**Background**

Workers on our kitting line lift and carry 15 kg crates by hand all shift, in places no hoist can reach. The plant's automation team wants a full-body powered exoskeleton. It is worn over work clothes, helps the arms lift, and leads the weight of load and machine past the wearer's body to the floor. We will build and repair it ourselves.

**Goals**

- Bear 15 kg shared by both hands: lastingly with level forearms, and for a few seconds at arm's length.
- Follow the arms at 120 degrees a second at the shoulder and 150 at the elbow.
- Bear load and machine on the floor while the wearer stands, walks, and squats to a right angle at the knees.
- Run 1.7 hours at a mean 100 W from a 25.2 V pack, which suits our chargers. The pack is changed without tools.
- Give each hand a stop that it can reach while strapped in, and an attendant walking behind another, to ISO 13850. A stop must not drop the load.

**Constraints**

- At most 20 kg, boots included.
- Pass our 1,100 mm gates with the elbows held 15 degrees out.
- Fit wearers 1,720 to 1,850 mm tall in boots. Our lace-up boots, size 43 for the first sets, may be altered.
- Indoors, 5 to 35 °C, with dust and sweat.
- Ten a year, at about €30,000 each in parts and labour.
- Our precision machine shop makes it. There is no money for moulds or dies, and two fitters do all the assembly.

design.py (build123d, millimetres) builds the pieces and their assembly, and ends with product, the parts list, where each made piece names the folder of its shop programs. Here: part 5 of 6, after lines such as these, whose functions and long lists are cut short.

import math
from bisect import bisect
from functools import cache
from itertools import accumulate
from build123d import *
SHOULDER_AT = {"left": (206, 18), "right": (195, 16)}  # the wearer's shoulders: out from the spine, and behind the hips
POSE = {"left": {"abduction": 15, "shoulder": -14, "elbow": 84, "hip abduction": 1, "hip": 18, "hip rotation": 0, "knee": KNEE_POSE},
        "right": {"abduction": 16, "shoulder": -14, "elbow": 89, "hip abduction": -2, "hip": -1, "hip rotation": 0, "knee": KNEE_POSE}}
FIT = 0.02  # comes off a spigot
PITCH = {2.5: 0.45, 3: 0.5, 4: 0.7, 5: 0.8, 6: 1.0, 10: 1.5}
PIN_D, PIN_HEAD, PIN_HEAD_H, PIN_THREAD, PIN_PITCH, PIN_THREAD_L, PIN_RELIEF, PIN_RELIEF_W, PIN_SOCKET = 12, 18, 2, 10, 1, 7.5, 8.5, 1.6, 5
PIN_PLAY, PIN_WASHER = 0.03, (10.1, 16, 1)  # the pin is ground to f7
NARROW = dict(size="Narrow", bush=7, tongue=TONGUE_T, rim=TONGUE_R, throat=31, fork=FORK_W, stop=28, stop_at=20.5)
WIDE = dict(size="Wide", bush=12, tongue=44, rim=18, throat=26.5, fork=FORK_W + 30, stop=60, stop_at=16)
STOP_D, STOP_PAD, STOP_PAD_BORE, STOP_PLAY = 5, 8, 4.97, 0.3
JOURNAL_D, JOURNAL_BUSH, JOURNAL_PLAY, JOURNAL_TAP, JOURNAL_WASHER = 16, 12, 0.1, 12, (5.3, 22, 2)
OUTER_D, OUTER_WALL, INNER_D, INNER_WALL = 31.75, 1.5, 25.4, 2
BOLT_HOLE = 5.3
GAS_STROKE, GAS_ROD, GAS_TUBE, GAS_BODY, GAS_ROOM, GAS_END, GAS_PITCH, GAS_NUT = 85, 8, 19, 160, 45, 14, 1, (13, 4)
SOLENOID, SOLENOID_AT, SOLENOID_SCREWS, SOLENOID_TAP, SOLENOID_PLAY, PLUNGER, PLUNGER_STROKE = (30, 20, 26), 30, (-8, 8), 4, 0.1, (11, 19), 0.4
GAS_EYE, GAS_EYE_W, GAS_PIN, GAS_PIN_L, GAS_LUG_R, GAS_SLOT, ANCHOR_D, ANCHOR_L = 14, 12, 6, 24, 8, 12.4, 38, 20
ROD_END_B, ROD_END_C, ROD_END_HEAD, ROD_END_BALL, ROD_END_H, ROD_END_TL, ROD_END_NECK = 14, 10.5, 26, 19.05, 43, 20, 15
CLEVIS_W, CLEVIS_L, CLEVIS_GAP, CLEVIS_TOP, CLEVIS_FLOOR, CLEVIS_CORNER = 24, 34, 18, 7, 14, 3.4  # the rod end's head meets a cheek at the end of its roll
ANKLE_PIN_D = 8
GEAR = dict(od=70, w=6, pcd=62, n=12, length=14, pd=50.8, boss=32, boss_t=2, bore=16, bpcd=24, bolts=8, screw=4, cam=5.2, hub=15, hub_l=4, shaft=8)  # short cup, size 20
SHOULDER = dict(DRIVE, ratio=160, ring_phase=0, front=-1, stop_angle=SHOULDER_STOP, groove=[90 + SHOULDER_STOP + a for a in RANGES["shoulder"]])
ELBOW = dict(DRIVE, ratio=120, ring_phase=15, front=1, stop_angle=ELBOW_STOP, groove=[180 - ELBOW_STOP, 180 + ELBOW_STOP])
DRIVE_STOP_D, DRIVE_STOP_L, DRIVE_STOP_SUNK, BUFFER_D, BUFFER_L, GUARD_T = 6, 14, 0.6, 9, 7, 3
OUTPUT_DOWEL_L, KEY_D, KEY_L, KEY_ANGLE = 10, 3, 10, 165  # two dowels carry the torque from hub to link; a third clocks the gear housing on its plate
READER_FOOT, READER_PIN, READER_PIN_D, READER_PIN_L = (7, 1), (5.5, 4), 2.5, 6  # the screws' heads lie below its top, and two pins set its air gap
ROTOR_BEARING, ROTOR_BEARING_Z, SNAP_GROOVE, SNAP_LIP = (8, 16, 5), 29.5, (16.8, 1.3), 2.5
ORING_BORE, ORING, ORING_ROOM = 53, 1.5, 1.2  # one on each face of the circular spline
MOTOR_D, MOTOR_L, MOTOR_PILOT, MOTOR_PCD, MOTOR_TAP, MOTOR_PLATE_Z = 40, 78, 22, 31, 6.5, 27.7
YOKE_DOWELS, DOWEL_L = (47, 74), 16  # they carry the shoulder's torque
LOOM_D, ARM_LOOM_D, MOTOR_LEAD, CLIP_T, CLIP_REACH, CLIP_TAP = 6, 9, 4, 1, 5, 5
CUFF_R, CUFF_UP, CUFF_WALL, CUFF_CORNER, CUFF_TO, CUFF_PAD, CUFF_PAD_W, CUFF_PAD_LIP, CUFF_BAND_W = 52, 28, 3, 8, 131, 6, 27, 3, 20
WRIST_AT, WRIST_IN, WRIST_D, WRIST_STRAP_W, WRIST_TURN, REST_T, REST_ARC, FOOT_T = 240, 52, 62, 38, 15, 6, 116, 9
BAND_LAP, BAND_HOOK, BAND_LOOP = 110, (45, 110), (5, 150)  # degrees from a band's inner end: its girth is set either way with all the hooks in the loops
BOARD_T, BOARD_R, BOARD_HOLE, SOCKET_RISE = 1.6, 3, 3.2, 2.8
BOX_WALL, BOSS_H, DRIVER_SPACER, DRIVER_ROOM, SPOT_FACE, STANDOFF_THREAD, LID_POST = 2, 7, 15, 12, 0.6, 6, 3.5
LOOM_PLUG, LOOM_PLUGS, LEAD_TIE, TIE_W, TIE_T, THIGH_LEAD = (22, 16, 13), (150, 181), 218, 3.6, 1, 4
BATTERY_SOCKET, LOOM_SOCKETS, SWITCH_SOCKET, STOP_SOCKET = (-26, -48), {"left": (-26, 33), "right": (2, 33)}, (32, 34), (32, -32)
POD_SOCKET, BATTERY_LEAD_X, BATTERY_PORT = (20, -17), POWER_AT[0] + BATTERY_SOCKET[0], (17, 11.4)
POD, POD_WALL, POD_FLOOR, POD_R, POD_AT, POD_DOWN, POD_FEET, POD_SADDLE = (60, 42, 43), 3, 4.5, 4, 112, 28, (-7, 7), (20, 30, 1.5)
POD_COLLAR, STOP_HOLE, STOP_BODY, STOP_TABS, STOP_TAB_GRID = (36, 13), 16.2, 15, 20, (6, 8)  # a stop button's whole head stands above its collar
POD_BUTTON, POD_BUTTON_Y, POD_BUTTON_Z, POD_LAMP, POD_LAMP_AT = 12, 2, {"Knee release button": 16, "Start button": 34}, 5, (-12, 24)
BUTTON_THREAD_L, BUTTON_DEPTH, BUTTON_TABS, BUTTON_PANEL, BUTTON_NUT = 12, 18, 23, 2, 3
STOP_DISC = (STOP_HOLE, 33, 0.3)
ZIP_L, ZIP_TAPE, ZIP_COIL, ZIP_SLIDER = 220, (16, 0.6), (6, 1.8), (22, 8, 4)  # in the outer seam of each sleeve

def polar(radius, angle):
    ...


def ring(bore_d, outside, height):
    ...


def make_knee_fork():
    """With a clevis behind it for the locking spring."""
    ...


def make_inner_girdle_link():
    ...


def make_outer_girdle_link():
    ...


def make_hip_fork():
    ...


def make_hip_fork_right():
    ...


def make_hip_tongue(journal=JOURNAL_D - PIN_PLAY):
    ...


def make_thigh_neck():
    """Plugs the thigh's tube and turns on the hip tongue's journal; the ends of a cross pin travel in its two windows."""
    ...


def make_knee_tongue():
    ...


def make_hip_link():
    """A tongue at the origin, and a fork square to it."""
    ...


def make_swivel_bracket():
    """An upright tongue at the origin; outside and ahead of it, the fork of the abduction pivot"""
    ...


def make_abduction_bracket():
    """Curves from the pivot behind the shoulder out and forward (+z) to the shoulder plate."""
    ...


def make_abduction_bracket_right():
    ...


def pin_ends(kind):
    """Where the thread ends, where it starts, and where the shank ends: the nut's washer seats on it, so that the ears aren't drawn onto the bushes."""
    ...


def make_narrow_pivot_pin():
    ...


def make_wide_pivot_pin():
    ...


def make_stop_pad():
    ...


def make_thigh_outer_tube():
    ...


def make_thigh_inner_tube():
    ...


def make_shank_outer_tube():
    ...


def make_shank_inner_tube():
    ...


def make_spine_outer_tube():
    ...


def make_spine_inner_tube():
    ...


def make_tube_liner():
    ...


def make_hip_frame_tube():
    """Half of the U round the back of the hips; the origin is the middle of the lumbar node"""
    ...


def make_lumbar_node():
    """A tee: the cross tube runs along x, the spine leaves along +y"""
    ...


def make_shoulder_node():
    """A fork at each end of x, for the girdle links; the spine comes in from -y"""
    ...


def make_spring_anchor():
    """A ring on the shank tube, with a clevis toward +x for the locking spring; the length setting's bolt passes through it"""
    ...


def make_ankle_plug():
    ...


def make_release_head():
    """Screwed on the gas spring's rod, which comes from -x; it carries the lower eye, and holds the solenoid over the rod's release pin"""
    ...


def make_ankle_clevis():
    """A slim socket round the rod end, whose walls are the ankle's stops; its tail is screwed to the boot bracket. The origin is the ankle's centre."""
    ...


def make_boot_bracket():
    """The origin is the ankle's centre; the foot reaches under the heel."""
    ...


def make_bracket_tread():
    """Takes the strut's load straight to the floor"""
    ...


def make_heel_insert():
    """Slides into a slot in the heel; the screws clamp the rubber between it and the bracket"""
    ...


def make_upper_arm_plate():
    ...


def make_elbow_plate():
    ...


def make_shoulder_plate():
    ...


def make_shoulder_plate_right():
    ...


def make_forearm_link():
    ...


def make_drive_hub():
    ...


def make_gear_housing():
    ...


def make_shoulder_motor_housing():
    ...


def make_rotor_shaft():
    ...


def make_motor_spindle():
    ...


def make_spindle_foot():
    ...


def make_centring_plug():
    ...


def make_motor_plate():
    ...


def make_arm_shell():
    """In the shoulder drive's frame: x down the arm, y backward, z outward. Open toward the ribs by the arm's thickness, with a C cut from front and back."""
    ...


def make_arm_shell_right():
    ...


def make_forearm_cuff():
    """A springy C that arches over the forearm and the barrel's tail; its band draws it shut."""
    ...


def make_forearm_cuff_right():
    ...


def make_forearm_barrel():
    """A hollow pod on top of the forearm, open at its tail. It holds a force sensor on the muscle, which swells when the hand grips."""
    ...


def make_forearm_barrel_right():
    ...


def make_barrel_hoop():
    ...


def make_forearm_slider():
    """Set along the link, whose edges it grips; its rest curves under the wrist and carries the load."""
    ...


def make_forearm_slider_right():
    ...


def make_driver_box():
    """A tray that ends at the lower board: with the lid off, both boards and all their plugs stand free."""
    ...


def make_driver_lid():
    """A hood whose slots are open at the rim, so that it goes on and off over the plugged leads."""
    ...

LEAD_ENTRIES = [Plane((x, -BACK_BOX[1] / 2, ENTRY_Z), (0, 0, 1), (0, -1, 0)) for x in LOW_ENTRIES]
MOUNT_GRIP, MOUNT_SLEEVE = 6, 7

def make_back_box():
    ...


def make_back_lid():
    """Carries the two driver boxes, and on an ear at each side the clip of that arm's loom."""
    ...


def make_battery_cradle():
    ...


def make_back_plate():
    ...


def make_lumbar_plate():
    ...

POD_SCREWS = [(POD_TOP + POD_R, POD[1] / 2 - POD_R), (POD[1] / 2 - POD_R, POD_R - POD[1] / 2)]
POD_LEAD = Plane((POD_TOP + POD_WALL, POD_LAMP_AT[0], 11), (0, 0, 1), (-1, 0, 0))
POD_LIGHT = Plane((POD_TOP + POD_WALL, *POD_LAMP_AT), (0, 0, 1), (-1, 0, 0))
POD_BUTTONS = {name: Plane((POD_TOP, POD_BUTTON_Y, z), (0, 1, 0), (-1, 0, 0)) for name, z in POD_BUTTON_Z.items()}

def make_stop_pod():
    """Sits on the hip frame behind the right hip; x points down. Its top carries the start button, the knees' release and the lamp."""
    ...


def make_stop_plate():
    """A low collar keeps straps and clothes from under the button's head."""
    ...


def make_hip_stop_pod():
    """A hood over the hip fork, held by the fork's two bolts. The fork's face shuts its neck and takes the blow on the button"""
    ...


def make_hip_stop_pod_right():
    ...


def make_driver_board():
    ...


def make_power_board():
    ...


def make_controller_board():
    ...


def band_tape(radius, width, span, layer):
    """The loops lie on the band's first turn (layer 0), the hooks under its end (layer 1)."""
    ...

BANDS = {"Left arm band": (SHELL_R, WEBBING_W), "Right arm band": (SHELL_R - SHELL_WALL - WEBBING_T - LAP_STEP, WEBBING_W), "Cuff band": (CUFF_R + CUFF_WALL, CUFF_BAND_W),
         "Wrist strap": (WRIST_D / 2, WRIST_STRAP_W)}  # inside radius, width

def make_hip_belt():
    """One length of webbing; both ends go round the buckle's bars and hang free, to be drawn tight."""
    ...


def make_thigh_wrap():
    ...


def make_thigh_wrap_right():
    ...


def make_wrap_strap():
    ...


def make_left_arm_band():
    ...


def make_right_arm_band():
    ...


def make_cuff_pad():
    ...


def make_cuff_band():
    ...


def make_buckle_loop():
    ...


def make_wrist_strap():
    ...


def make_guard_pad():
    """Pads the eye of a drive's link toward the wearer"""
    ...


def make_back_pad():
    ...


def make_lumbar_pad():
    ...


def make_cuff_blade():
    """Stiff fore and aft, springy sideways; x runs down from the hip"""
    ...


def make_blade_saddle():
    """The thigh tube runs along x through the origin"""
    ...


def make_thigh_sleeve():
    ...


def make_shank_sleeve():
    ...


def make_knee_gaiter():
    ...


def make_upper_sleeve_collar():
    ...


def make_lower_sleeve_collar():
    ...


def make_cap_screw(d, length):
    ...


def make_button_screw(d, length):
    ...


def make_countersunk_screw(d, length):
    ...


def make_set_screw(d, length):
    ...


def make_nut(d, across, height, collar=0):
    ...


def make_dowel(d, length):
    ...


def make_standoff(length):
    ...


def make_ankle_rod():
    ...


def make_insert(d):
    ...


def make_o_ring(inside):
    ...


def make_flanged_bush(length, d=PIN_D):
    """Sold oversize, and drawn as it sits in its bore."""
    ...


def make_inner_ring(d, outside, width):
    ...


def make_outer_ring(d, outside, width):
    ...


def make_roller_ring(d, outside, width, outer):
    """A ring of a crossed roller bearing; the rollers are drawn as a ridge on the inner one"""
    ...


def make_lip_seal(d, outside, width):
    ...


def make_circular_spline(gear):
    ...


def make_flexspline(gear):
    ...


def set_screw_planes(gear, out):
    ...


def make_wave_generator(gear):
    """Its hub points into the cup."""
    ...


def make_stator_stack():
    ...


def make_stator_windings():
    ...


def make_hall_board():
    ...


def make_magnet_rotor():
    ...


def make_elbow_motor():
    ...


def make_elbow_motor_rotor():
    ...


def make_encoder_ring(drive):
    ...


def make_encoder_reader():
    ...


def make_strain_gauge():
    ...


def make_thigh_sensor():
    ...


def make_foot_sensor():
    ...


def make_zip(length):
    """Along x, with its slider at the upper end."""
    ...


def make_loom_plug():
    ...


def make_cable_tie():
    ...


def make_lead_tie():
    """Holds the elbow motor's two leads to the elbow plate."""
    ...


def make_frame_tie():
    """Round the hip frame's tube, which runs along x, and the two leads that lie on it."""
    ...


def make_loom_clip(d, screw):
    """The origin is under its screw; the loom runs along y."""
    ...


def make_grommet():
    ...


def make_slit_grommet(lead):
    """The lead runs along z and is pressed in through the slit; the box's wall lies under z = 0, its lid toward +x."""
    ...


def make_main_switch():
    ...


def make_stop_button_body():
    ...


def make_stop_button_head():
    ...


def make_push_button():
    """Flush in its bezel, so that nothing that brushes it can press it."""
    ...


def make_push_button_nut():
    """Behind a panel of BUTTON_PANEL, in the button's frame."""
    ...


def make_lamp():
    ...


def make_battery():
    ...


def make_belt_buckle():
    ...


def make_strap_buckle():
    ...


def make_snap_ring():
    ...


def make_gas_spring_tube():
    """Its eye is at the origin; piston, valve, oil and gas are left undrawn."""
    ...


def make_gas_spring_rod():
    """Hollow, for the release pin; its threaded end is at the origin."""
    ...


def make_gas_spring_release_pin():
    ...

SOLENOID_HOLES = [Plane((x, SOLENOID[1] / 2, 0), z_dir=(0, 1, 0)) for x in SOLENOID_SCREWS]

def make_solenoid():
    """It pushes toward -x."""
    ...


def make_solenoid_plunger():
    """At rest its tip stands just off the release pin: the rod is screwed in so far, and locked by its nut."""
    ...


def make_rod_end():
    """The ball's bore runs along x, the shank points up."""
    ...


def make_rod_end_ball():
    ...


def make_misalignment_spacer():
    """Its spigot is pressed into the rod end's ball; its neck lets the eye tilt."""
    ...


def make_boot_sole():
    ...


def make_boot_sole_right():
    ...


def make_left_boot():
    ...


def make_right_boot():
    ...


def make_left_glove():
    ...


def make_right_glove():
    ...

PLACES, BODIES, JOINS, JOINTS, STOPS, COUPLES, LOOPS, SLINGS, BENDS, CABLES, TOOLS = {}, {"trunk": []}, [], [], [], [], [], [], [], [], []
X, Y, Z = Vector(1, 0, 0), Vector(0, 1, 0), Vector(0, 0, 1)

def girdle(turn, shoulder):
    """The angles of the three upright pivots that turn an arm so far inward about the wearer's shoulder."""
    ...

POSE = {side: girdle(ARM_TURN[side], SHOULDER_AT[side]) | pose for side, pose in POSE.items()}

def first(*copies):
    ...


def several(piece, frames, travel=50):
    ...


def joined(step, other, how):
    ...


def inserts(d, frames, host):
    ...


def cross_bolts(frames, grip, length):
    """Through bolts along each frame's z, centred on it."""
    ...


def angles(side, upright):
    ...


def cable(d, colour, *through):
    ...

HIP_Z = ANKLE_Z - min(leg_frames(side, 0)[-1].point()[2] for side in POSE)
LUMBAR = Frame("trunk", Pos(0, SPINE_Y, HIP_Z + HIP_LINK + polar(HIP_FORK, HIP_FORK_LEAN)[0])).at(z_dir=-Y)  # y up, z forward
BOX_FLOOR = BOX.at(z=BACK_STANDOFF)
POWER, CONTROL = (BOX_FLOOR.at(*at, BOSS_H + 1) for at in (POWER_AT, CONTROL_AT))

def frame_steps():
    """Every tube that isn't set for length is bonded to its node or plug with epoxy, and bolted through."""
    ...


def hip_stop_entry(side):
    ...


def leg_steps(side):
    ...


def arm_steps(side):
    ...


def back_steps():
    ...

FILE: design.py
def stop_steps():
    """The third stop button sits at the right back pocket, for an attendant who walks behind the wearer"""
    grip = POD_FLOOR + POD_SADDLE[2] + INNER_D
    pod = LUMBAR.at(-POD_AT, -POD_DOWN, -INNER_D / 2 - POD_SADDLE[2], x_dir=-Y, z_dir=-Z)
    case, panel, lead = pod.fit("Stop pod"), pod.at(z=POD[2] + BOX_WALL), pod.moved(POD_LEAD)
    button = [first(pod.at(z=POD[2]).fit("Stop plate")), panel.put(panel.fit("Emergency stop button"), panel.fit("Emergency stop head")), pod.at(z=POD[2], z_dir=-Z).add("Emergency stop nut")]
    entry, inside = BOX_FLOOR.moved(LEAD_ENTRIES[2]), lead.via(0, 0, -12, Z)
    parted = entry.via(0, 0, -12, -Z)
    cable(THIGH_LEAD, "black", inside, lead.via(0, 0, POD_WALL + 3, Z), LUMBAR.via(-142, 80, -30, Y), entry.via(0, 0, 14, -Z), parted)
    cable(2, "black", parted, POWER.via(*STOP_SOCKET, BOARD_T + 6, (-1, -0.3, -0.4)))
    cable(2, "black", parted, CONTROL.via(*POD_SOCKET, BOARD_T + 6, (0, 1, -1)))
    cable(2, "black", panel.via(0, -STOP_TAB_GRID[1] / 2, 1 - STOP_TABS, (-1, -1, -1)), inside)
    left, right = (hip_stop_entry(side) for side in POSE)  # both stop loops go on through the right and the left hip's button, and back to the same plug
    cable(2, "black", parted, entry.via(-2, 11, -23, Y), right.via(0, 0, -12, Z))
    cable(2, "black", right.via(0, 0, -12, -Z), right.via(-7, 12, -22, Y), left.via(-7, -12, -22, Y), left.via(0, 0, -12, Z))
    cable(2, "black", left.via(0, 0, -12, -Z), left.via(-8, -16, -27, -Y - X * 0.4), POWER.via(*STOP_SOCKET, BOARD_T + 6, (1, -0.5, -0.6)))
    lamp, controls = pod.moved(POD_LIGHT), []
    for x, colour in ((-2, "green"), (0, "black"), (2, "red")):
        cable(1, colour, lamp.via(x, 0, -5, -Z), lamp.via(x / 2 - 6.5, 0, -20 - x / 2, -X), inside)
    for name, plane in POD_BUTTONS.items():
        face = pod.moved(plane)
        controls += [face.add(name, travel=30), face.at(z=BUTTON_PANEL - POD_WALL).steered(f"{name} nut", Z * -BUTTON_TABS, Y * -45)]
        cable(1, "white", face.via(-2.5, 0, 1 - BUTTON_TABS, -X), inside)
        cable(1, "blue", face.via(2.5, 0, 1 - BUTTON_TABS, -X - Z), face.via(-5, 0, -2.5 - BUTTON_TABS, -X), inside)
    return [*pod.built("stop pod", [first(case), inserts(3, [pod.at(*at, POD[2]) for at in POD_SCREWS], case), joined(lead.add("Grommet"), case, "snap"),
                                    joined(lamp.steered("Status lamp", Z * -12, X * 30), case, "glue")], travel=20),
            *cross_bolts([pod.at(-POD_DOWN, y, POD_FLOOR - grip / 2) for y in POD_FEET], grip, 40), *controls, *pod.built("stop button", button, travel=40),
            several("Button screw M3x6", [panel.at(*at) for at in POD_SCREWS])]


def copies(name, piece):
    return [place * piece for place in PLACES[name]]


def thread(male, d, start, end, pitch=None):
    return {"male": male, "d": d, "pitch": pitch or PITCH[d], "from": list(start), "to": list(end)}


def made(folder, material, finish, **more):
    return {"folder": folder, "material": material, "finish": finish, **more}


def unit(name, material, finish, grams, threads=None):
    return {"bought": name, "material": material, "finish": finish, "grams": grams, **({"threads": threads} if threads else {})}


def tape(kind, width, length):
    return unit(f"hook-and-loop tape, sew-on, {kind} side, {width} wide, cut to {length}", "fabric", "black fabric", round(width * length * 0.0003, 1))


def pin_thread(kind):
    return [thread(True, PIN_THREAD, *((0, 0, z) for z in pin_ends(kind)[:2]), PIN_PITCH)]


def standoff(length, grams):
    return unit(f"male-female hexagon standoff M3 x {length} + {STANDOFF_THREAD}, 5.5 across flats, aluminium", "aluminium", "aluminium", grams,
                [thread(True, 3, (0, 0, 0), (0, 0, -STANDOFF_THREAD)), thread(False, 3, (0, 0, length), (0, 0, length - STANDOFF_THREAD))])


def hub_threads(gear):
    return [thread(False, 3, a.origin, b.origin) for a, b in zip(set_screw_planes(gear, 0), set_screw_planes(gear, (gear["hub"] - gear["shaft"]) / 2))]


def posed(seconds, turn=None, **pairs):
    move = {}
    for k, side in enumerate(POSE):
        move |= angles(side, ({} if turn is None else girdle(turn, SHOULDER_AT[side])) | {joint: pair[k] for joint, pair in pairs.items()})
    return {"move": move, "seconds": seconds}


ALLOY, ALUMINIUM, STAINLESS, NYLON = "aluminium 7075-T6", "aluminium 6061-T6", "stainless steel 303", "PA12"
SHEET_STEEL, SHEET_ALUMINIUM, SPRING_STRIP, ACETAL = "structural steel S355", "aluminium 5052-H32", "stainless spring steel 301", "acetal (POM)"
SHOULDER_GEAR = "strain wave reducer, short cup set 20, 160 to 1, 28 N m, 64 peak, 12 holes, output 8 x M4"
ELBOW_GEAR = "strain wave reducer, short cup set 20, 120 to 1, 28 N m, 60 peak, 12 holes, output 8 x M4"
DRIVE_BEARING = "crossed roller bearing 40 x 51 x 5, slim, 2.7 kN at rest"
SHOULDER_MOTOR = "frameless torque motor 50 x 8, bore 22, 0.3 N m rated, Hall sensors and thermistor, one sheathed lead"
ELBOW_MOTOR = "brushless servo motor 40 x 78, slotted, 24 V, 110 W, 0.32 N m rated, with Hall sensors and thermistor"
GAS_SPRING = "locking gas spring 8/19, stroke 85, 60 N, rigid in compression to 2 kN, with override in extension, eye 6, rod M8 x 1, short release pin 0.2 mm at 12 N"
RELEASE_SOLENOID = "box-frame push solenoid 30 x 20 x 26, flat pole, 5 V 0.3 A, continuous, 18 N at 0.4 mm"
ROD_END = "rod end ISO 12240-4 K, M10 female, bore 10, 14 kN"
BUSH_STRIP = "mild steel strip with sintered bronze and PTFE lining"
SLIT_GROMMET = "slit cable grommet with strain relief, slide-in, notch 14 x 14"
STOP_BUTTON = "emergency stop button 16 mm, short one-piece body, 30 mm head, latching, 2 NC"
START_BUTTON, RELEASE_BUTTON = (f"panel push button 12 mm, {action}, flush, 2 A" for action in ("momentary", "latching"))
BUTTON_THREAD = [thread(True, POD_BUTTON, (0, 0, 0), (0, 0, -BUTTON_THREAD_L), 0.75)]
BUTTON_NUT_THREAD = [thread(False, POD_BUTTON, (0, 0, -BUTTON_PANEL), (0, 0, -BUTTON_PANEL - BUTTON_NUT), 0.75)]
BOOT = "lace-up boot, size 43, heel cut for the bracket"

if __name__ == "__main__":
    order = [*frame_steps(), *leg_steps("left"), *leg_steps("right"), *stop_steps(), *arm_steps("left"), *arm_steps("right"), *back_steps()]
    assembly = Compound(children=[
        *copies("Lumbar node", make_lumbar_node()),  # Lumbar node
        *copies("Shoulder node", make_shoulder_node()),  # Shoulder node
        *copies("Hip frame tube", make_hip_frame_tube()),  # Hip frame tube
        *copies("Spine outer tube", make_spine_outer_tube()),  # Spine outer tube
        *copies("Spine inner tube", make_spine_inner_tube()),  # Spine inner tube
        *copies("Thigh outer tube", make_thigh_outer_tube()),  # Thigh outer tube
        *copies("Thigh inner tube", make_thigh_inner_tube()),  # Thigh inner tube
        *copies("Shank outer tube", make_shank_outer_tube()),  # Shank outer tube
        *copies("Shank inner tube", make_shank_inner_tube()),  # Shank inner tube
        *copies("Knee fork", make_knee_fork()),  # Knee fork
        *copies("Knee tongue", make_knee_tongue()),  # Knee tongue
        *copies("Spring anchor", make_spring_anchor()),  # Spring anchor
        *copies("Release head", make_release_head()),  # Release head
        *copies("Inner girdle link", make_inner_girdle_link()),  # Inner girdle link
        *copies("Outer girdle link", make_outer_girdle_link()),  # Outer girdle link
        *copies("Swivel bracket", make_swivel_bracket()),  # Swivel bracket
        *copies("Abduction bracket", make_abduction_bracket()),  # Abduction bracket
        *copies("Abduction bracket right", make_abduction_bracket_right()),  # Abduction bracket right
        *copies("Ankle plug", make_ankle_plug()),  # Ankle plug
        *copies("Ankle clevis", make_ankle_clevis()),  # Ankle clevis
        *copies("Hip fork", make_hip_fork()),  # Hip fork
        *copies("Hip fork right", make_hip_fork_right()),  # Hip fork right
        *copies("Hip link", make_hip_link()),  # Hip link
        *copies("Hip tongue", make_hip_tongue()),  # Hip tongue
        *copies("Thigh neck", make_thigh_neck()),  # Thigh neck
        *copies("Shoulder plate", make_shoulder_plate()),  # Shoulder plate
        *copies("Shoulder plate right", make_shoulder_plate_right()),  # Shoulder plate right
        *copies("Upper arm plate", make_upper_arm_plate()),  # Upper arm plate
        *copies("Forearm link", make_forearm_link()),  # Forearm link
        *copies("Shoulder gear housing", make_gear_housing()),  # Shoulder gear housing
        *copies("Shoulder motor housing", make_shoulder_motor_housing()),  # Shoulder motor housing
        *copies("Elbow plate", make_elbow_plate()),  # Elbow plate
        *copies("Elbow gear housing", make_gear_housing()),  # Elbow gear housing
        *copies("Motor plate", make_motor_plate()),  # Motor plate
        *copies("Barrel hoop", make_barrel_hoop()),  # Barrel hoop
        *copies("Heel insert", make_heel_insert()),  # Heel insert
        *copies("Narrow pivot pin", make_narrow_pivot_pin()),  # Narrow pivot pin
        *copies("Wide pivot pin", make_wide_pivot_pin()),  # Wide pivot pin
        *copies("Shoulder hub", make_drive_hub()),  # Shoulder hub
        *copies("Centring plug", make_centring_plug()),  # Centring plug
        *copies("Rotor shaft", make_rotor_shaft()),  # Rotor shaft
        *copies("Motor spindle", make_motor_spindle()),  # Motor spindle
        *copies("Spindle foot", make_spindle_foot()),  # Spindle foot
        *copies("Elbow hub", make_drive_hub()),  # Elbow hub
        *copies("Tube liner", make_tube_liner()),  # Tube liner
        *copies("Stop pad", make_stop_pad()),  # Stop pad
        *copies("Boot bracket", make_boot_bracket()),  # Boot bracket
        *copies("Cuff blade", make_cuff_blade()),  # Cuff blade
        *copies("Arm shell", make_arm_shell()),  # Arm shell
        *copies("Arm shell right", make_arm_shell_right()),  # Arm shell right
        *copies("Forearm cuff", make_forearm_cuff()),  # Forearm cuff
        *copies("Forearm cuff right", make_forearm_cuff_right()),  # Forearm cuff right
        *copies("Forearm slider", make_forearm_slider()),  # Forearm slider
        *copies("Forearm slider right", make_forearm_slider_right()),  # Forearm slider right
        *copies("Forearm barrel", make_forearm_barrel()),  # Forearm barrel
        *copies("Forearm barrel right", make_forearm_barrel_right()),  # Forearm barrel right
        *copies("Driver box", make_driver_box()),  # Driver box
        *copies("Driver lid", make_driver_lid()),  # Driver lid
        *copies("Back box", make_back_box()),  # Back box
        *copies("Back lid", make_back_lid()),  # Back lid
        *copies("Battery cradle", make_battery_cradle()),  # Battery cradle
        *copies("Back plate", make_back_plate()),  # Back plate
        *copies("Lumbar plate", make_lumbar_plate()),  # Lumbar plate
        *copies("Stop pod", make_stop_pod()),  # Stop pod
        *copies("Hip stop pod", make_hip_stop_pod()),  # Hip stop pod
        *copies("Hip stop pod right", make_hip_stop_pod_right()),  # Hip stop pod right
        *copies("Blade saddle", make_blade_saddle()),  # Blade saddle
        *copies("Upper sleeve collar", make_upper_sleeve_collar()),  # Upper sleeve collar
        *copies("Lower sleeve collar", make_lower_sleeve_collar()),  # Lower sleeve collar
        *copies("Stop plate", make_stop_plate()),  # Stop plate
        *copies("Driver board", make_driver_board()),  # Driver board
        *copies("Power board", make_power_board()),  # Power board
        *copies("Controller board", make_controller_board()),  # Controller board
        *copies("Hip belt", make_hip_belt()),  # Hip belt
        *copies("Wrap strap", make_wrap_strap()),  # Wrap strap
        *copies("Buckle loop", make_buckle_loop()),  # Buckle loop
        *copies("Left arm band", make_left_arm_band()),  # Left arm band
        *copies("Right arm band", make_right_arm_band()),  # Right arm band
        *copies("Cuff band", make_cuff_band()),  # Cuff band
        *copies("Wrist strap", make_wrist_strap()),  # Wrist strap
        *copies("Thigh wrap", make_thigh_wrap()),  # Thigh wrap
        *copies("Thigh wrap right", make_thigh_wrap_right()),  # Thigh wrap right
        *copies("Thigh sleeve", make_thigh_sleeve()),  # Thigh sleeve
        *copies("Shank sleeve", make_shank_sleeve()),  # Shank sleeve
        *copies("Knee gaiter", make_knee_gaiter()),  # Knee gaiter
        *copies("Bracket tread", make_bracket_tread()),  # Bracket tread
        *copies("Back pad", make_back_pad()),  # Back pad
        *copies("Lumbar pad", make_lumbar_pad()),  # Lumbar pad
        *copies("Shoulder guard pad", make_guard_pad()),  # Shoulder guard pad
        *copies("Elbow guard pad", make_guard_pad()),  # Elbow guard pad
        *copies("Cuff pad", make_cuff_pad()),  # Cuff pad
        *copies("Button screw M2.5x6", make_button_screw(2.5, 6)),  # Button screw M2.5x6
        *copies("Button screw M3x6", make_button_screw(3, 6)),  # Button screw M3x6
        *copies("Button screw M4x8", make_button_screw(4, 8)),  # Button screw M4x8
        *copies("Button screw M4x12", make_button_screw(4, 12)),  # Button screw M4x12
        *copies("Button screw M5x14", make_button_screw(5, 14)),  # Button screw M5x14
        *copies("Button screw M5x16", make_button_screw(5, 16)),  # Button screw M5x16
        *copies("Button screw M5x35", make_button_screw(5, 35)),  # Button screw M5x35
        *copies("Button screw M5x40", make_button_screw(5, 40)),  # Button screw M5x40
        *copies("Button screw M5x45", make_button_screw(5, 45)),  # Button screw M5x45
        *copies("Button screw M5x55", make_button_screw(5, 55)),  # Button screw M5x55
        *copies("Cap screw M3x30", make_cap_screw(3, 30)),  # Cap screw M3x30
        *copies("Shoulder output screw, thread lock", make_countersunk_screw(4, 12)),  # Shoulder output screw, thread lock
        *copies("Elbow output screw, thread lock", make_countersunk_screw(4, 12)),  # Elbow output screw, thread lock
        *copies("Spindle screw, thread lock", make_button_screw(4, 8)),  # Spindle screw, thread lock
        *copies("Heel screw, thread lock", make_button_screw(5, 18)),  # Heel screw, thread lock
        *copies("Journal screw, thread lock", make_button_screw(5, 12)),  # Journal screw, thread lock
        *copies("Clevis screw, thread lock", make_button_screw(5, 12)),  # Clevis screw, thread lock
        *copies("Compression sleeve", ring(BOLT_HOLE, MOUNT_SLEEVE, MOUNT_GRIP)),  # Compression sleeve
        *copies("Shoulder flexspline screw, thread lock", make_cap_screw(4, 12)),  # Shoulder flexspline screw, thread lock
        *copies("Elbow flexspline screw, thread lock", make_cap_screw(4, 12)),  # Elbow flexspline screw, thread lock
        *copies("Generator screw, thread lock", make_button_screw(3, 6)),  # Generator screw, thread lock
        *copies("Motor screw, thread lock", make_button_screw(3, 8)),  # Motor screw, thread lock
        *copies("Set screw M3x4, thread lock", make_set_screw(3, 4)),  # Set screw M3x4, thread lock
        *copies("Locknut M5", make_nut(5, 8, 4.7, 1.5)),  # Locknut M5
        *copies("Pivot nut, thread lock", make_nut(10, 16, 5)),  # Pivot nut, thread lock
        *copies("Ankle locknut", make_nut(10, 16, 5)),  # Ankle locknut
        *copies("Release head nut", make_nut(GAS_ROD, *GAS_NUT)),  # Release head nut
        *copies("Ankle rod", make_ankle_rod()),  # Ankle rod
        *copies("Misalignment spacer", make_misalignment_spacer()),  # Misalignment spacer
        *copies("Spindle washer", ring(4.3, 12, 1)),  # Spindle washer
        *copies("Generator washer", ring(3.2, 12, 0.8)),  # Generator washer
        *copies("Pivot washer", ring(*PIN_WASHER)),  # Pivot washer
        *copies("Journal washer", ring(*JOURNAL_WASHER)),  # Journal washer
        *copies("Narrow stop pin", make_dowel(STOP_D, NARROW["stop"])),  # Narrow stop pin
        *copies("Wide stop pin", make_dowel(STOP_D, WIDE["stop"])),  # Wide stop pin
        *copies("Drive stop pin", make_dowel(DRIVE_STOP_D, DRIVE_STOP_L)),  # Drive stop pin
        *copies("Stop buffer", ring(DRIVE_STOP_D + FIT, BUFFER_D, BUFFER_L)),  # Stop buffer
        *copies("Dowel pin", make_dowel(STOP_D, DOWEL_L)),  # Dowel pin
        *copies("Output dowel", make_dowel(STOP_D, OUTPUT_DOWEL_L)),  # Output dowel
        *copies("Clocking dowel", make_dowel(KEY_D, KEY_L)),  # Clocking dowel
        *copies("Reader pin", make_dowel(READER_PIN_D, READER_PIN_L)),  # Reader pin
        *copies("Gas spring pin", make_dowel(GAS_PIN, GAS_PIN_L)),  # Gas spring pin
        *copies("Ankle pin", make_dowel(ANKLE_PIN_D, CLEVIS_W)),  # Ankle pin
        *copies("Washer M5", ring(5.3, 10, 1)),  # Washer M5
        *copies("Large washer M5", ring(5.3, 15, 1)),  # Large washer M5
        *copies("Belt washer", ring(4.3, 12, 1)),  # Belt washer
        *copies("Loom clip", make_loom_clip(ARM_LOOM_D, 3)),  # Loom clip
        *copies("Back loom clip", make_loom_clip(ARM_LOOM_D, 4)),  # Back loom clip
        *copies("Lead clip", make_loom_clip(MOTOR_LEAD, 3)),  # Lead clip
        *copies("Insert M3", make_insert(3)),  # Insert M3
        *copies("Insert M4", make_insert(4)),  # Insert M4
        *copies("Board standoff", make_standoff(DRIVER_SPACER)),  # Board standoff
        *copies("Lid standoff", make_standoff(DRIVER_ROOM)),  # Lid standoff
        *copies("Narrow pivot bush", make_flanged_bush(NARROW["bush"])),  # Narrow pivot bush
        *copies("Wide pivot bush", make_flanged_bush(WIDE["bush"])),  # Wide pivot bush
        *copies("Hip rotation bush", make_flanged_bush(JOURNAL_BUSH, JOURNAL_D)),  # Hip rotation bush
        *copies("Rotor bearing inner ring", make_inner_ring(*ROTOR_BEARING)),  # Rotor bearing inner ring
        *copies("Rotor bearing outer ring", make_outer_ring(*ROTOR_BEARING)),  # Rotor bearing outer ring
        *copies("Rotor snap ring", make_snap_ring()),  # Rotor snap ring
        *copies("Shoulder bearing outer ring", make_roller_ring(*SHOULDER["bearing"], True)),  # Shoulder bearing outer ring
        *copies("Shoulder bearing inner ring", make_roller_ring(*SHOULDER["bearing"], False)),  # Shoulder bearing inner ring
        *copies("Shoulder circular spline", make_circular_spline(GEAR)),  # Shoulder circular spline
        *copies("Shoulder flexspline", make_flexspline(GEAR)),  # Shoulder flexspline
        *copies("Shoulder wave generator", make_wave_generator(GEAR)),  # Shoulder wave generator
        *copies("Shoulder lip seal", make_lip_seal(*SHOULDER["seal"])),  # Shoulder lip seal
        *copies("Shoulder O-ring", make_o_ring(ORING_BORE)),  # Shoulder O-ring
        *copies("Shoulder encoder ring", make_encoder_ring(SHOULDER)),  # Shoulder encoder ring
        *copies("Elbow bearing outer ring", make_roller_ring(*ELBOW["bearing"], True)),  # Elbow bearing outer ring
        *copies("Elbow bearing inner ring", make_roller_ring(*ELBOW["bearing"], False)),  # Elbow bearing inner ring
        *copies("Elbow circular spline", make_circular_spline(GEAR)),  # Elbow circular spline
        *copies("Elbow flexspline", make_flexspline(GEAR)),  # Elbow flexspline

        *copies("Elbow wave generator", make_wave_generator(GEAR)),  # Elbow wave generator
        *copies("Elbow lip seal", make_lip_seal(*ELBOW["seal"])),  # Elbow lip seal
        *copies("Elbow O-ring", make_o_ring(ORING_BORE)),  # Elbow O-ring
        *copies("Elbow encoder ring", make_encoder_ring(ELBOW)),  # Elbow encoder ring
        *copies("Encoder reader", make_encoder_reader()),  # Encoder reader
        *copies("Strain gauge", make_strain_gauge()),  # Strain gauge
        *copies("Shoulder motor stator", make_stator_stack()),  # Shoulder motor stator
        *copies("Shoulder motor windings", make_stator_windings()),  # Shoulder motor windings
        *copies("Shoulder motor Hall board", make_hall_board()),  # Shoulder motor Hall board
        *copies("Shoulder motor rotor", make_magnet_rotor()),  # Shoulder motor rotor
        *copies("Elbow motor", make_elbow_motor()),  # Elbow motor
        *copies("Elbow motor rotor", make_elbow_motor_rotor()),  # Elbow motor rotor
        *copies("Grommet", make_grommet()),  # Grommet
        *copies("Loom grommet", make_slit_grommet(LOOM_D)),  # Loom grommet
        *copies("Lead grommet", make_slit_grommet(THIGH_LEAD)),  # Lead grommet
        *copies("Main switch", make_main_switch()),  # Main switch
        *copies("Emergency stop button", make_stop_button_body()),  # Emergency stop button
        *copies("Emergency stop head", make_stop_button_head()),  # Emergency stop head
        *copies("Emergency stop nut", ring(16, 20, 4)),  # Emergency stop nut
        *copies("Emergency stop disc", ring(*STOP_DISC)),  # Emergency stop disc
        *copies("Start button", make_push_button()),  # Start button
        *copies("Knee release button", make_push_button()),  # Knee release button
        *copies("Start button nut", make_push_button_nut()),  # Start button nut
        *copies("Knee release button nut", make_push_button_nut()),  # Knee release button nut
        *copies("Status lamp", make_lamp()),  # Status lamp
        *copies("Battery", make_battery()),  # Battery
        *copies("Thigh sensor", make_thigh_sensor()),  # Thigh sensor
        *copies("Shank sensor", make_thigh_sensor()),  # Shank sensor
        *copies("Foot sensor", make_foot_sensor()),  # Foot sensor
        *copies("Muscle sensor", make_foot_sensor()),  # Muscle sensor
        *copies("Loom plug", make_loom_plug()),  # Loom plug
        *copies("Cable tie", make_cable_tie()),  # Cable tie
        *copies("Lead tie", make_lead_tie()),  # Lead tie
        *copies("Frame cable tie", make_frame_tie()),  # Frame cable tie
        *copies("Belt buckle", make_belt_buckle()),  # Belt buckle
        *copies("Strap buckle", make_strap_buckle()),  # Strap buckle
        *copies("Thigh sleeve zip", make_zip(ZIP_L)),  # Thigh sleeve zip
        *copies("Shank sleeve zip", make_zip(ZIP_L)),  # Shank sleeve zip
        *copies("Left arm band loop tape", band_tape(*BANDS["Left arm band"], BAND_LOOP, 0)),  # Left arm band loop tape
        *copies("Left arm band hook tape", band_tape(*BANDS["Left arm band"], BAND_HOOK, 1)),  # Left arm band hook tape
        *copies("Right arm band loop tape", band_tape(*BANDS["Right arm band"], BAND_LOOP, 0)),  # Right arm band loop tape
        *copies("Right arm band hook tape", band_tape(*BANDS["Right arm band"], BAND_HOOK, 1)),  # Right arm band hook tape
        *copies("Cuff band loop tape", band_tape(*BANDS["Cuff band"], BAND_LOOP, 0)),  # Cuff band loop tape
        *copies("Cuff band hook tape", band_tape(*BANDS["Cuff band"], BAND_HOOK, 1)),  # Cuff band hook tape
        *copies("Wrist strap loop tape", band_tape(*BANDS["Wrist strap"], BAND_LOOP, 0)),  # Wrist strap loop tape
        *copies("Wrist strap hook tape", band_tape(*BANDS["Wrist strap"], BAND_HOOK, 1)),  # Wrist strap hook tape
        *copies("Gas spring tube", make_gas_spring_tube()),  # Gas spring tube
        *copies("Gas spring rod", make_gas_spring_rod()),  # Gas spring rod
        *copies("Gas spring release pin", make_gas_spring_release_pin()),  # Gas spring release pin
        *copies("Release solenoid", make_solenoid()),  # Release solenoid
        *copies("Release solenoid plunger", make_solenoid_plunger()),  # Release solenoid plunger
        *copies("Ankle rod end", make_rod_end()),  # Ankle rod end
        *copies("Ankle rod end ball", make_rod_end_ball()),  # Ankle rod end ball
        *copies("Boot sole", make_boot_sole()),  # Boot sole
        *copies("Boot sole right", make_boot_sole_right()),  # Boot sole right
        *copies("Left boot", make_left_boot()),  # Left boot
        *copies("Right boot", make_right_boot()),  # Right boot
        *copies("Left glove", make_left_glove()),  # Left glove
        *copies("Right glove", make_right_glove()),  # Right glove
    ])

    product = {
        "name": "Full-body powered exoskeleton",
        "yearly": 10,
        "pieces": {
            "Lumbar node": made("lumbar_node", ALUMINIUM, "black anodised"),
            "Shoulder node": made("shoulder_node", ALUMINIUM, "black anodised"),
            "Hip frame tube": made("hip_frame_tube", ALUMINIUM, "black anodised"),
            "Spine outer tube": made("spine_outer_tube", ALLOY, "black anodised"),
            "Spine inner tube": made("spine_inner_tube", ALLOY, "black anodised"),
            "Thigh outer tube": made("thigh_outer_tube", ALLOY, "black anodised"),
            "Thigh inner tube": made("thigh_inner_tube", ALLOY, "black anodised"),
            "Shank outer tube": made("shank_outer_tube", ALLOY, "black anodised"),
            "Shank inner tube": made("shank_inner_tube", ALLOY, "black anodised"),
            "Knee fork": made("knee_fork", ALLOY, "black anodised"),
            "Knee tongue": made("knee_tongue", ALLOY, "black anodised"),
            "Spring anchor": made("spring_anchor", ALLOY, "black anodised"),
            "Release head": made("release_head", ALLOY, "black anodised"),
            "Inner girdle link": made("inner_girdle_link", ALLOY, "black anodised"),
            "Outer girdle link": made("outer_girdle_link", ALLOY, "black anodised"),
            "Swivel bracket": made("swivel_bracket", ALLOY, "black anodised"),
            "Abduction bracket": made("abduction_bracket", ALLOY, "black anodised"),
            "Abduction bracket right": made("abduction_bracket_right", ALLOY, "black anodised"),
            "Ankle plug": made("ankle_plug", ALLOY, "black anodised"),
            "Ankle clevis": made("ankle_clevis", ALLOY, "black anodised"),
            "Hip fork": made("hip_fork", ALLOY, "#5f5a55 anodised"),
            "Hip fork right": made("hip_fork_right", ALLOY, "#5f5a55 anodised"),
            "Hip link": made("hip_link", ALLOY, "#5f5a55 anodised"),
            "Hip tongue": made("hip_tongue", ALLOY, "#5f5a55 anodised"),
            "Thigh neck": made("thigh_neck", ALLOY, "#5f5a55 anodised"),
            "Shoulder plate": made("shoulder_plate", ALLOY, "dark grey anodised"),
            "Shoulder plate right": made("shoulder_plate_right", ALLOY, "dark grey anodised"),
            "Upper arm plate": made("upper_arm_plate", ALLOY, "dark grey anodised"),
            "Forearm link": made("forearm_link", ALLOY, "dark grey anodised"),
            "Shoulder gear housing": made("shoulder_gear_housing", ALLOY, "dark grey anodised"),
            "Shoulder motor housing": made("shoulder_motor_housing", ALLOY, "dark grey anodised"),
            "Elbow plate": made("elbow_plate", ALLOY, "aluminium"),
            "Elbow gear housing": made("elbow_gear_housing", ALLOY, "aluminium"),
            "Motor plate": made("motor_plate", ALLOY, "aluminium"),
            "Barrel hoop": made("barrel_hoop", SHEET_ALUMINIUM, "aluminium"),
            "Heel insert": made("heel_insert", ALUMINIUM, "aluminium"),
            "Narrow pivot pin": made("narrow_pivot_pin", STAINLESS, "stainless steel", threads=pin_thread(NARROW)),
            "Wide pivot pin": made("wide_pivot_pin", STAINLESS, "stainless steel", threads=pin_thread(WIDE)),
            "Shoulder hub": made("drive_hub", STAINLESS, "stainless steel"),
            "Centring plug": made("centring_plug", STAINLESS, "stainless steel"),
            "Rotor shaft": made("rotor_shaft", STAINLESS, "stainless steel"),
            "Motor spindle": made("motor_spindle", STAINLESS, "stainless steel"),
            "Spindle foot": made("spindle_foot", STAINLESS, "stainless steel"),
            "Elbow hub": made("drive_hub", STAINLESS, "stainless steel"),
            "Tube liner": made("tube_liner", ACETAL, "black plastic"),
            "Stop pad": made("stop_pad", ACETAL, "black plastic"),
            "Boot bracket": made("boot_bracket", SHEET_STEEL, "black paint"),
            "Cuff blade": made("cuff_blade", SPRING_STRIP, "stainless steel"),
            "Arm shell": made("arm_shell", NYLON, "#a39a8a plastic"),
            "Arm shell right": made("arm_shell_right", NYLON, "#a39a8a plastic"),
            "Forearm cuff": made("forearm_cuff", NYLON, "#3b3735 plastic"),
            "Forearm cuff right": made("forearm_cuff_right", NYLON, "#3b3735 plastic"),
            "Forearm slider": made("forearm_slider", NYLON, "black plastic"),
            "Forearm slider right": made("forearm_slider_right", NYLON, "black plastic"),
            "Forearm barrel": made("forearm_barrel", NYLON, "black plastic"),
            "Forearm barrel right": made("forearm_barrel_right", NYLON, "black plastic"),
            "Driver box": made("driver_box", NYLON, "black plastic"),
            "Driver lid": made("driver_lid", NYLON, "black plastic"),
            "Back box": made("back_box", NYLON, "black plastic"),
            "Back lid": made("back_lid", NYLON, "black plastic"),
            "Battery cradle": made("battery_cradle", NYLON, "black plastic"),
            "Back plate": made("back_plate", NYLON, "black plastic"),
            "Lumbar plate": made("lumbar_plate", NYLON, "black plastic"),
            "Stop pod": made("stop_pod", NYLON, "black plastic"),
            "Hip stop pod": made("hip_stop_pod", NYLON, "black plastic"),
            "Hip stop pod right": made("hip_stop_pod_right", NYLON, "black plastic"),
            "Blade saddle": made("blade_saddle", NYLON, "black plastic"),
            "Upper sleeve collar": made("upper_sleeve_collar", NYLON, "black plastic"),
            "Lower sleeve collar": made("lower_sleeve_collar", NYLON, "black plastic"),
            "Stop plate": made("stop_plate", NYLON, "yellow plastic"),
            "Driver board": made("driver_board", "FR4", "green"),
            "Power board": made("power_board", "FR4", "green"),
            "Controller board": made("controller_board", "FR4", "green"),
            "Hip belt": made("hip_belt", "fabric", "black fabric"),
            "Wrap strap": made("wrap_strap", "fabric", "black fabric"),
            "Buckle loop": made("buckle_loop", "fabric", "black fabric"),
            "Left arm band": made("left_arm_band", "fabric", "black fabric"),
            "Right arm band": made("right_arm_band", "fabric", "black fabric"),
            "Cuff band": made("cuff_band", "fabric", "black fabric"),
            "Wrist strap": made("wrist_strap", "fabric", "black fabric"),
            "Thigh wrap": made("thigh_wrap", "fabric", "#1b1b24 fabric"),
            "Thigh wrap right": made("thigh_wrap_right", "fabric", "#1b1b24 fabric"),
            "Thigh sleeve": made("thigh_sleeve", "fabric", "#1b1b24 fabric"),
            "Shank sleeve": made("shank_sleeve", "fabric", "#1b1b24 fabric"),
            "Knee gaiter": made("knee_gaiter", "fabric", "#1b1b24 fabric"),
            "Bracket tread": made("bracket_tread", "rubber", "black rubber"),
            "Back pad": made("back_pad", "foam", "black foam"),
            "Lumbar pad": made("lumbar_pad", "foam", "black foam"),
            "Shoulder guard pad": made("guard_pad", "foam", "black foam"),
            "Elbow guard pad": made("guard_pad", "foam", "black foam"),
            "Cuff pad": made("cuff_pad", "foam", "#b5582c foam"),
            "Button screw M2.5x6": {"bought": "ISO7380 M2.5x6"},
            "Button screw M3x6": {"bought": "ISO7380 M3x6"},
            "Button screw M4x8": {"bought": "ISO7380 M4x8"},
            "Button screw M4x12": {"bought": "ISO7380 M4x12"},
            "Button screw M5x14": {"bought": "ISO7380 M5x14"},
            "Button screw M5x16": {"bought": "ISO7380 M5x16"},
            "Button screw M5x35": {"bought": "ISO7380 M5x35"},
            "Button screw M5x40": {"bought": "ISO7380 M5x40"},
            "Button screw M5x45": {"bought": "ISO7380 M5x45"},
            "Button screw M5x55": {"bought": "ISO7380 M5x55"},
            "Cap screw M3x30": {"bought": "ISO4762 M3x30"},
            "Shoulder output screw, thread lock": {"bought": "ISO10642 M4x12"},
            "Elbow output screw, thread lock": {"bought": "ISO10642 M4x12"},
            "Spindle screw, thread lock": {"bought": "ISO7380 M4x8"},
            "Heel screw, thread lock": {"bought": "ISO7380 M5x18"},
            "Journal screw, thread lock": {"bought": "ISO7380 M5x12"},
            "Clevis screw, thread lock": {"bought": "ISO7380 M5x12", "finish": "blackened steel"},
            "Compression sleeve": unit("spacer sleeve 5.3 x 7 x 6, steel", "steel", "zinc steel", 0.8),
            "Shoulder flexspline screw, thread lock": {"bought": "ISO4762 M4x12"},
            "Elbow flexspline screw, thread lock": {"bought": "ISO4762 M4x12"},
            "Generator screw, thread lock": {"bought": "ISO7380 M3x6"},
            "Motor screw, thread lock": {"bought": "ISO7380 M3x8"},
            "Set screw M3x4, thread lock": {"bought": "ISO4026 M3x4"},
            "Locknut M5": {"bought": "ISO7040 M5"},
            "Pivot nut, thread lock": {"bought": "ISO4035 M10x1"},
            "Ankle locknut": {"bought": "ISO4035 M10", "finish": "blackened steel"},
            "Release head nut": {"bought": "ISO4035 M8x1"},
            "Ankle rod": {"bought": "ROD M10x70", "finish": "blackened steel"},
            "Misalignment spacer": unit("misalignment spacer for a rod end, 10 to 8 mm, neck 2 long, press fit", "steel", "blackened steel", 2),
            "Spindle washer": unit("large washer ISO 7093 M4", "steel", "blackened steel", 0.8),
            "Generator washer": unit("large washer 3.2 x 12 x 0.8", "steel", "zinc steel", 0.7),
            "Pivot washer": unit("shim ring 10 x 16 x 1, steel, DIN 988", "steel", "steel", 0.95),
            "Journal washer": unit("shaft end washer 5.3 x 22 x 2, hardened", "hardened steel", "ground steel", 5.6),
            "Narrow stop pin": unit("hardened dowel pin 5 m6 x 28, steel, ISO 8734", "hardened steel, 60 HRC", "ground steel", 4.3),
            "Wide stop pin": unit("hardened dowel pin 5 m6 x 60, steel, ISO 8734", "hardened steel, 60 HRC", "ground steel", 9.2),
            "Drive stop pin": unit("hardened dowel pin 6 m6 x 14, steel, ISO 8734", "hardened steel, 60 HRC", "ground steel", 3.1),
            "Stop buffer": unit("buffer sleeve 6 x 9 x 7, polyurethane, 95 Shore A", "polyurethane", "black rubber", 0.3),
            "Dowel pin": unit("hardened dowel pin 5 m6 x 16, steel, ISO 8734", "hardened steel, 60 HRC", "ground steel", 2.5),
            "Output dowel": unit("hardened dowel pin 5 m6 x 10, steel, ISO 8734", "hardened steel, 60 HRC", "ground steel", 1.5),
            "Clocking dowel": unit("hardened dowel pin 3 m6 x 10, steel, ISO 8734", "hardened steel, 60 HRC", "ground steel", 0.55),
            "Reader pin": unit("hardened dowel pin 2.5 m6 x 6, steel, ISO 8734", "hardened steel, 60 HRC", "ground steel", 0.23),
            "Gas spring pin": unit("hardened dowel pin 6 m6 x 24, steel, ISO 8734", "hardened steel, 60 HRC", "ground steel", 5.3),
            "Ankle pin": unit("hardened dowel pin 8 m6 x 24, steel, ISO 8734", "hardened steel, 60 HRC", "blackened steel", 9.4),
            "Washer M5": {"bought": "ISO7089 M5"},
            "Large washer M5": unit("large washer ISO 7093 M5", "steel", "zinc steel", 1.2),
            "Belt washer": unit("large washer ISO 7093 M4", "steel", "blackened steel", 0.8),
            "Loom clip": unit("nylon P-clip 9 mm, 7 wide, M3, black", "pa6", "black plastic", 0.4),
            "Back loom clip": unit("nylon P-clip 9 mm, 9 wide, M4, black", "pa6", "black plastic", 0.5),
            "Lead clip": unit("nylon P-clip 4 mm, 7 wide, M3, black", "pa6", "black plastic", 0.25),
            "Insert M3": {"bought": "INSERT M3x4"},
            "Insert M4": {"bought": "INSERT M4x6"},
            "Board standoff": standoff(DRIVER_SPACER, 1.05),
            "Lid standoff": standoff(DRIVER_ROOM, 0.85),
            "Narrow pivot bush": unit("flanged composite bush 12 x 14 x 7, flange 20", BUSH_STRIP, "tin-plated steel", 3.35),
            "Wide pivot bush": unit("flanged composite bush 12 x 14 x 12, flange 20", BUSH_STRIP, "tin-plated steel", 4.88),
            "Hip rotation bush": unit("flanged composite bush 16 x 18 x 12, flange 24", BUSH_STRIP, "tin-plated steel", 6.3),
            "Rotor bearing inner ring": {"bought": "BEARING 688"},
            "Rotor bearing outer ring": {"bought": "BEARING 688"},
            "Rotor snap ring": {**unit("snap ring without lugs for a 16 mm bore, SB 16", "spring steel", "blackened steel", 0.5), "flexible": True},
            "Shoulder bearing outer ring": unit(DRIVE_BEARING, "bearing steel", "ground steel", 14),
            "Shoulder bearing inner ring": unit(DRIVE_BEARING, "bearing steel", "ground steel", 13),
            "Shoulder circular spline": unit(SHOULDER_GEAR, "cast iron", "grey steel", 73),
            "Shoulder flexspline": unit(SHOULDER_GEAR, "alloy steel", "bright steel", 17),
            "Shoulder wave generator": unit(SHOULDER_GEAR, "bearing steel", "bright steel", 50, hub_threads(GEAR)),
            "Shoulder lip seal": unit("rotary shaft seal 42 x 48 x 4, slim, nbr", "rubber NBR", "black rubber", 2),
            "Shoulder O-ring": {"bought": "ORING 53x1.5"},
            "Shoulder encoder ring": unit("magnetic encoder ring, bore 42, absolute 18 bit", "stainless steel", "dark grey steel", 8),
            "Elbow bearing outer ring": unit(DRIVE_BEARING, "bearing steel", "ground steel", 14),
            "Elbow bearing inner ring": unit(DRIVE_BEARING, "bearing steel", "ground steel", 13),
            "Elbow circular spline": unit(ELBOW_GEAR, "cast iron", "grey steel", 73),
            "Elbow flexspline": unit(ELBOW_GEAR, "alloy steel", "bright steel", 17),
            "Elbow wave generator": unit(ELBOW_GEAR, "bearing steel", "bright steel", 50, hub_threads(GEAR)),
            "Elbow lip seal": unit("rotary shaft seal 42 x 48 x 4, slim, nbr", "rubber NBR", "black rubber", 2),
            "Elbow O-ring": {"bought": "ORING 53x1.5"},
            "Elbow encoder ring": unit("magnetic encoder ring, bore 42, absolute 18 bit", "stainless steel", "dark grey steel", 8),
            "Encoder reader": unit("magnetic encoder reader, absolute 18 bit, SPI, 3.3 V", "epoxy", "green plastic", 2),
            "Strain gauge": unit("strain gauge full bridge, 1 kohm, covered", "polyimide", "white plastic", 0.2),
            "Shoulder motor stator": unit(SHOULDER_MOTOR, "laminated silicon steel", "steel", 38),
            "Shoulder motor windings": unit(SHOULDER_MOTOR, "copper, potted", "copper", 27),
            "Shoulder motor Hall board": unit(SHOULDER_MOTOR, "glass-epoxy board", "green", 2),
            "Shoulder motor rotor": unit(SHOULDER_MOTOR, "steel ring with neodymium magnets", "nickel", 20),
            "Elbow motor": unit(ELBOW_MOTOR, "stainless steel", "stainless steel", 380, [thread(False, 3, (*polar(MOTOR_PCD / 2, a), 0), (*polar(MOTOR_PCD / 2, a), MOTOR_TAP)) for a in range(45, 360, 90)]),
            "Elbow motor rotor": unit(ELBOW_MOTOR, "steel", "bright steel", 130),
            "Grommet": unit("rubber grommet for a 6 mm hole, 6 x 4, 3 mm panel", "rubber", "black rubber", 0.2),
            "Loom grommet": unit(f"{SLIT_GROMMET}, for cable 6 mm", "rubber", "black rubber", 4),
            "Lead grommet": unit(f"{SLIT_GROMMET}, for cable 4 mm", "rubber", "black rubber", 4.3),
            "Main switch": unit("round rocker switch, hole 20, on-off, 10 A 250 V", "pa6", "black plastic", 5),
            "Emergency stop button": unit(STOP_BUTTON, "pa6", "black plastic", 10, [thread(True, 16, (0, 0, -9.5), (0, 0, -0.5), 1)]),
            "Emergency stop head": unit(STOP_BUTTON, "pa6", "red plastic", 6),
            "Emergency stop nut": unit(STOP_BUTTON, "pa6", "grey plastic", 1.5, [thread(False, 16, (0, 0, 0), (0, 0, 4), 1)]),
            "Emergency stop disc": unit("yellow backing disc, hole 16, self-adhesive", "PET", "yellow plastic", 0.3),
            "Start button": unit(START_BUTTON, "stainless steel 304", "stainless steel", 5.8, BUTTON_THREAD),
            "Knee release button": unit(RELEASE_BUTTON, "stainless steel 304", "stainless steel", 5.8, BUTTON_THREAD),
            "Start button nut": unit(START_BUTTON, "nickel brass", "nickel", 1.1, BUTTON_NUT_THREAD),
            "Knee release button nut": unit(RELEASE_BUTTON, "nickel brass", "nickel", 1.1, BUTTON_NUT_THREAD),
            "Status lamp": unit("two-colour LED 5 mm, red and green, common cathode, 10 mA", "epoxy", "white plastic", 0.3),
            "Battery": unit("lithium-ion battery pack 25.2 V 8 Ah, 200 Wh, 40 A, with protection board and thermistor", "PC-ABS", "dark grey plastic", 1180),
            "Thigh sensor": unit("inertial sensor module, 6 axes, 5 V, serial, potted", "aluminium", "white paint", 9),
            "Shank sensor": unit("inertial sensor module, 6 axes, 5 V, serial, potted", "aluminium", "white paint", 9),
            "Foot sensor": unit("thin-film force sensor 25 mm, foot switch, self-adhesive, with plug", "PET", "black plastic", 1),
            "Muscle sensor": unit("thin-film force sensor 25 mm, self-adhesive, with plug", "PET", "black plastic", 1),
            "Loom plug": unit("keyed wire-to-wire connector pair, 12 pole, 9 A", "pa6", "#ece6d2 plastic", 6),
            "Cable tie": unit("cable tie 3.6 x 200, nylon", "pa6", "#ece6d2 plastic", 0.7),
            "Lead tie": unit("cable tie 3.6 x 200, nylon, black", "pa6", "black plastic", 0.7),
            "Frame cable tie": unit("cable tie 3.6 x 140, nylon, black", "pa6", "black plastic", 0.5),
            "Belt buckle": unit("flat side-release buckle for 50 mm webbing, adjustable at both ends", "pom", "black plastic", 23),
            "Strap buckle": unit("ladder lock buckle 38 mm, acetal", "pom", "dark grey plastic", 6),
            "Thigh sleeve zip": unit("coil zip no. 5, 220 long, black", "fabric", "black fabric", 4.5),
            "Shank sleeve zip": unit("coil zip no. 5, 220 long, black", "fabric", "black fabric", 4.5),
            "Left arm band loop tape": tape("loop", 50, 150),
            "Left arm band hook tape": tape("hook", 50, 70),
            "Right arm band loop tape": tape("loop", 50, 130),
            "Right arm band hook tape": tape("hook", 50, 60),
            "Cuff band loop tape": tape("loop", CUFF_BAND_W, 140),
            "Cuff band hook tape": tape("hook", CUFF_BAND_W, 65),
            "Wrist strap loop tape": tape("loop", WRIST_STRAP_W, 85),
            "Wrist strap hook tape": tape("hook", WRIST_STRAP_W, 40),
            "Gas spring tube": unit(GAS_SPRING, "mild steel S235", "black paint", 140),
            "Gas spring rod": unit(GAS_SPRING, "steel C35", "chrome", 44, [thread(True, GAS_ROD, (0, 0, 0), (0, 0, 18), GAS_PITCH)]),
            "Gas spring release pin": unit(GAS_SPRING, "steel C35", "bright steel", 6),
            "Release solenoid": unit(RELEASE_SOLENOID, "steel frame with copper coil", "zinc steel", 70, [thread(False, 3, hole.origin, hole.offset(-SOLENOID_TAP).origin) for hole in SOLENOID_HOLES]),
            "Release solenoid plunger": unit(RELEASE_SOLENOID, "steel", "nickel", 15),
            "Ankle rod end": unit(ROD_END, "zinc steel", "blackened steel", 55, [thread(False, 10, (0, 0, ROD_END_H), (0, 0, ROD_END_H - ROD_END_TL))]),
            "Ankle rod end ball": unit(ROD_END, "bearing steel", "chrome", 17),
            "Boot sole": unit(BOOT, "rubber", "#7a5632 rubber", 380),
            "Boot sole right": unit(BOOT, "rubber", "#7a5632 rubber", 380),
            "Left boot": unit(BOOT, "leather", "#85602e leather", 420),
            "Right boot": unit(BOOT, "leather", "#85602e leather", 420),
            "Left glove": unit("work glove with grasp sensor, left", "fabric", "#1e1c1b fabric", 70),
            "Right glove": unit("work glove with grasp sensor, right", "fabric", "#1e1c1b fabric", 70),
        },
        "bodies": BODIES,
        "joins": JOINS,
        "joints": JOINTS,
        "stops": STOPS,
        "loops": LOOPS,
        "couples": COUPLES,
        "slings": SLINGS,
        "bends": BENDS,
        # Rated: motor torque x ratio x 0.7, or the gear's own rating where that is lower. Peak: the driver's current limit, under the gear's peak.
        "drives": [drive for k, side in enumerate(POSE, 1) for drive in (
            {"joint": f"{side} shoulder", "by": [f"Shoulder motor stator-{k}", f"Shoulder motor rotor-{k}"], "rated": 28, "peak": 62, "speed": 120, "brake": False},
            {"joint": f"{side} elbow", "by": [f"Elbow motor-{k}", f"Elbow motor rotor-{k}"], "rated": 26.9, "peak": 40, "speed": 150, "brake": False})],
        "tools": TOOLS,
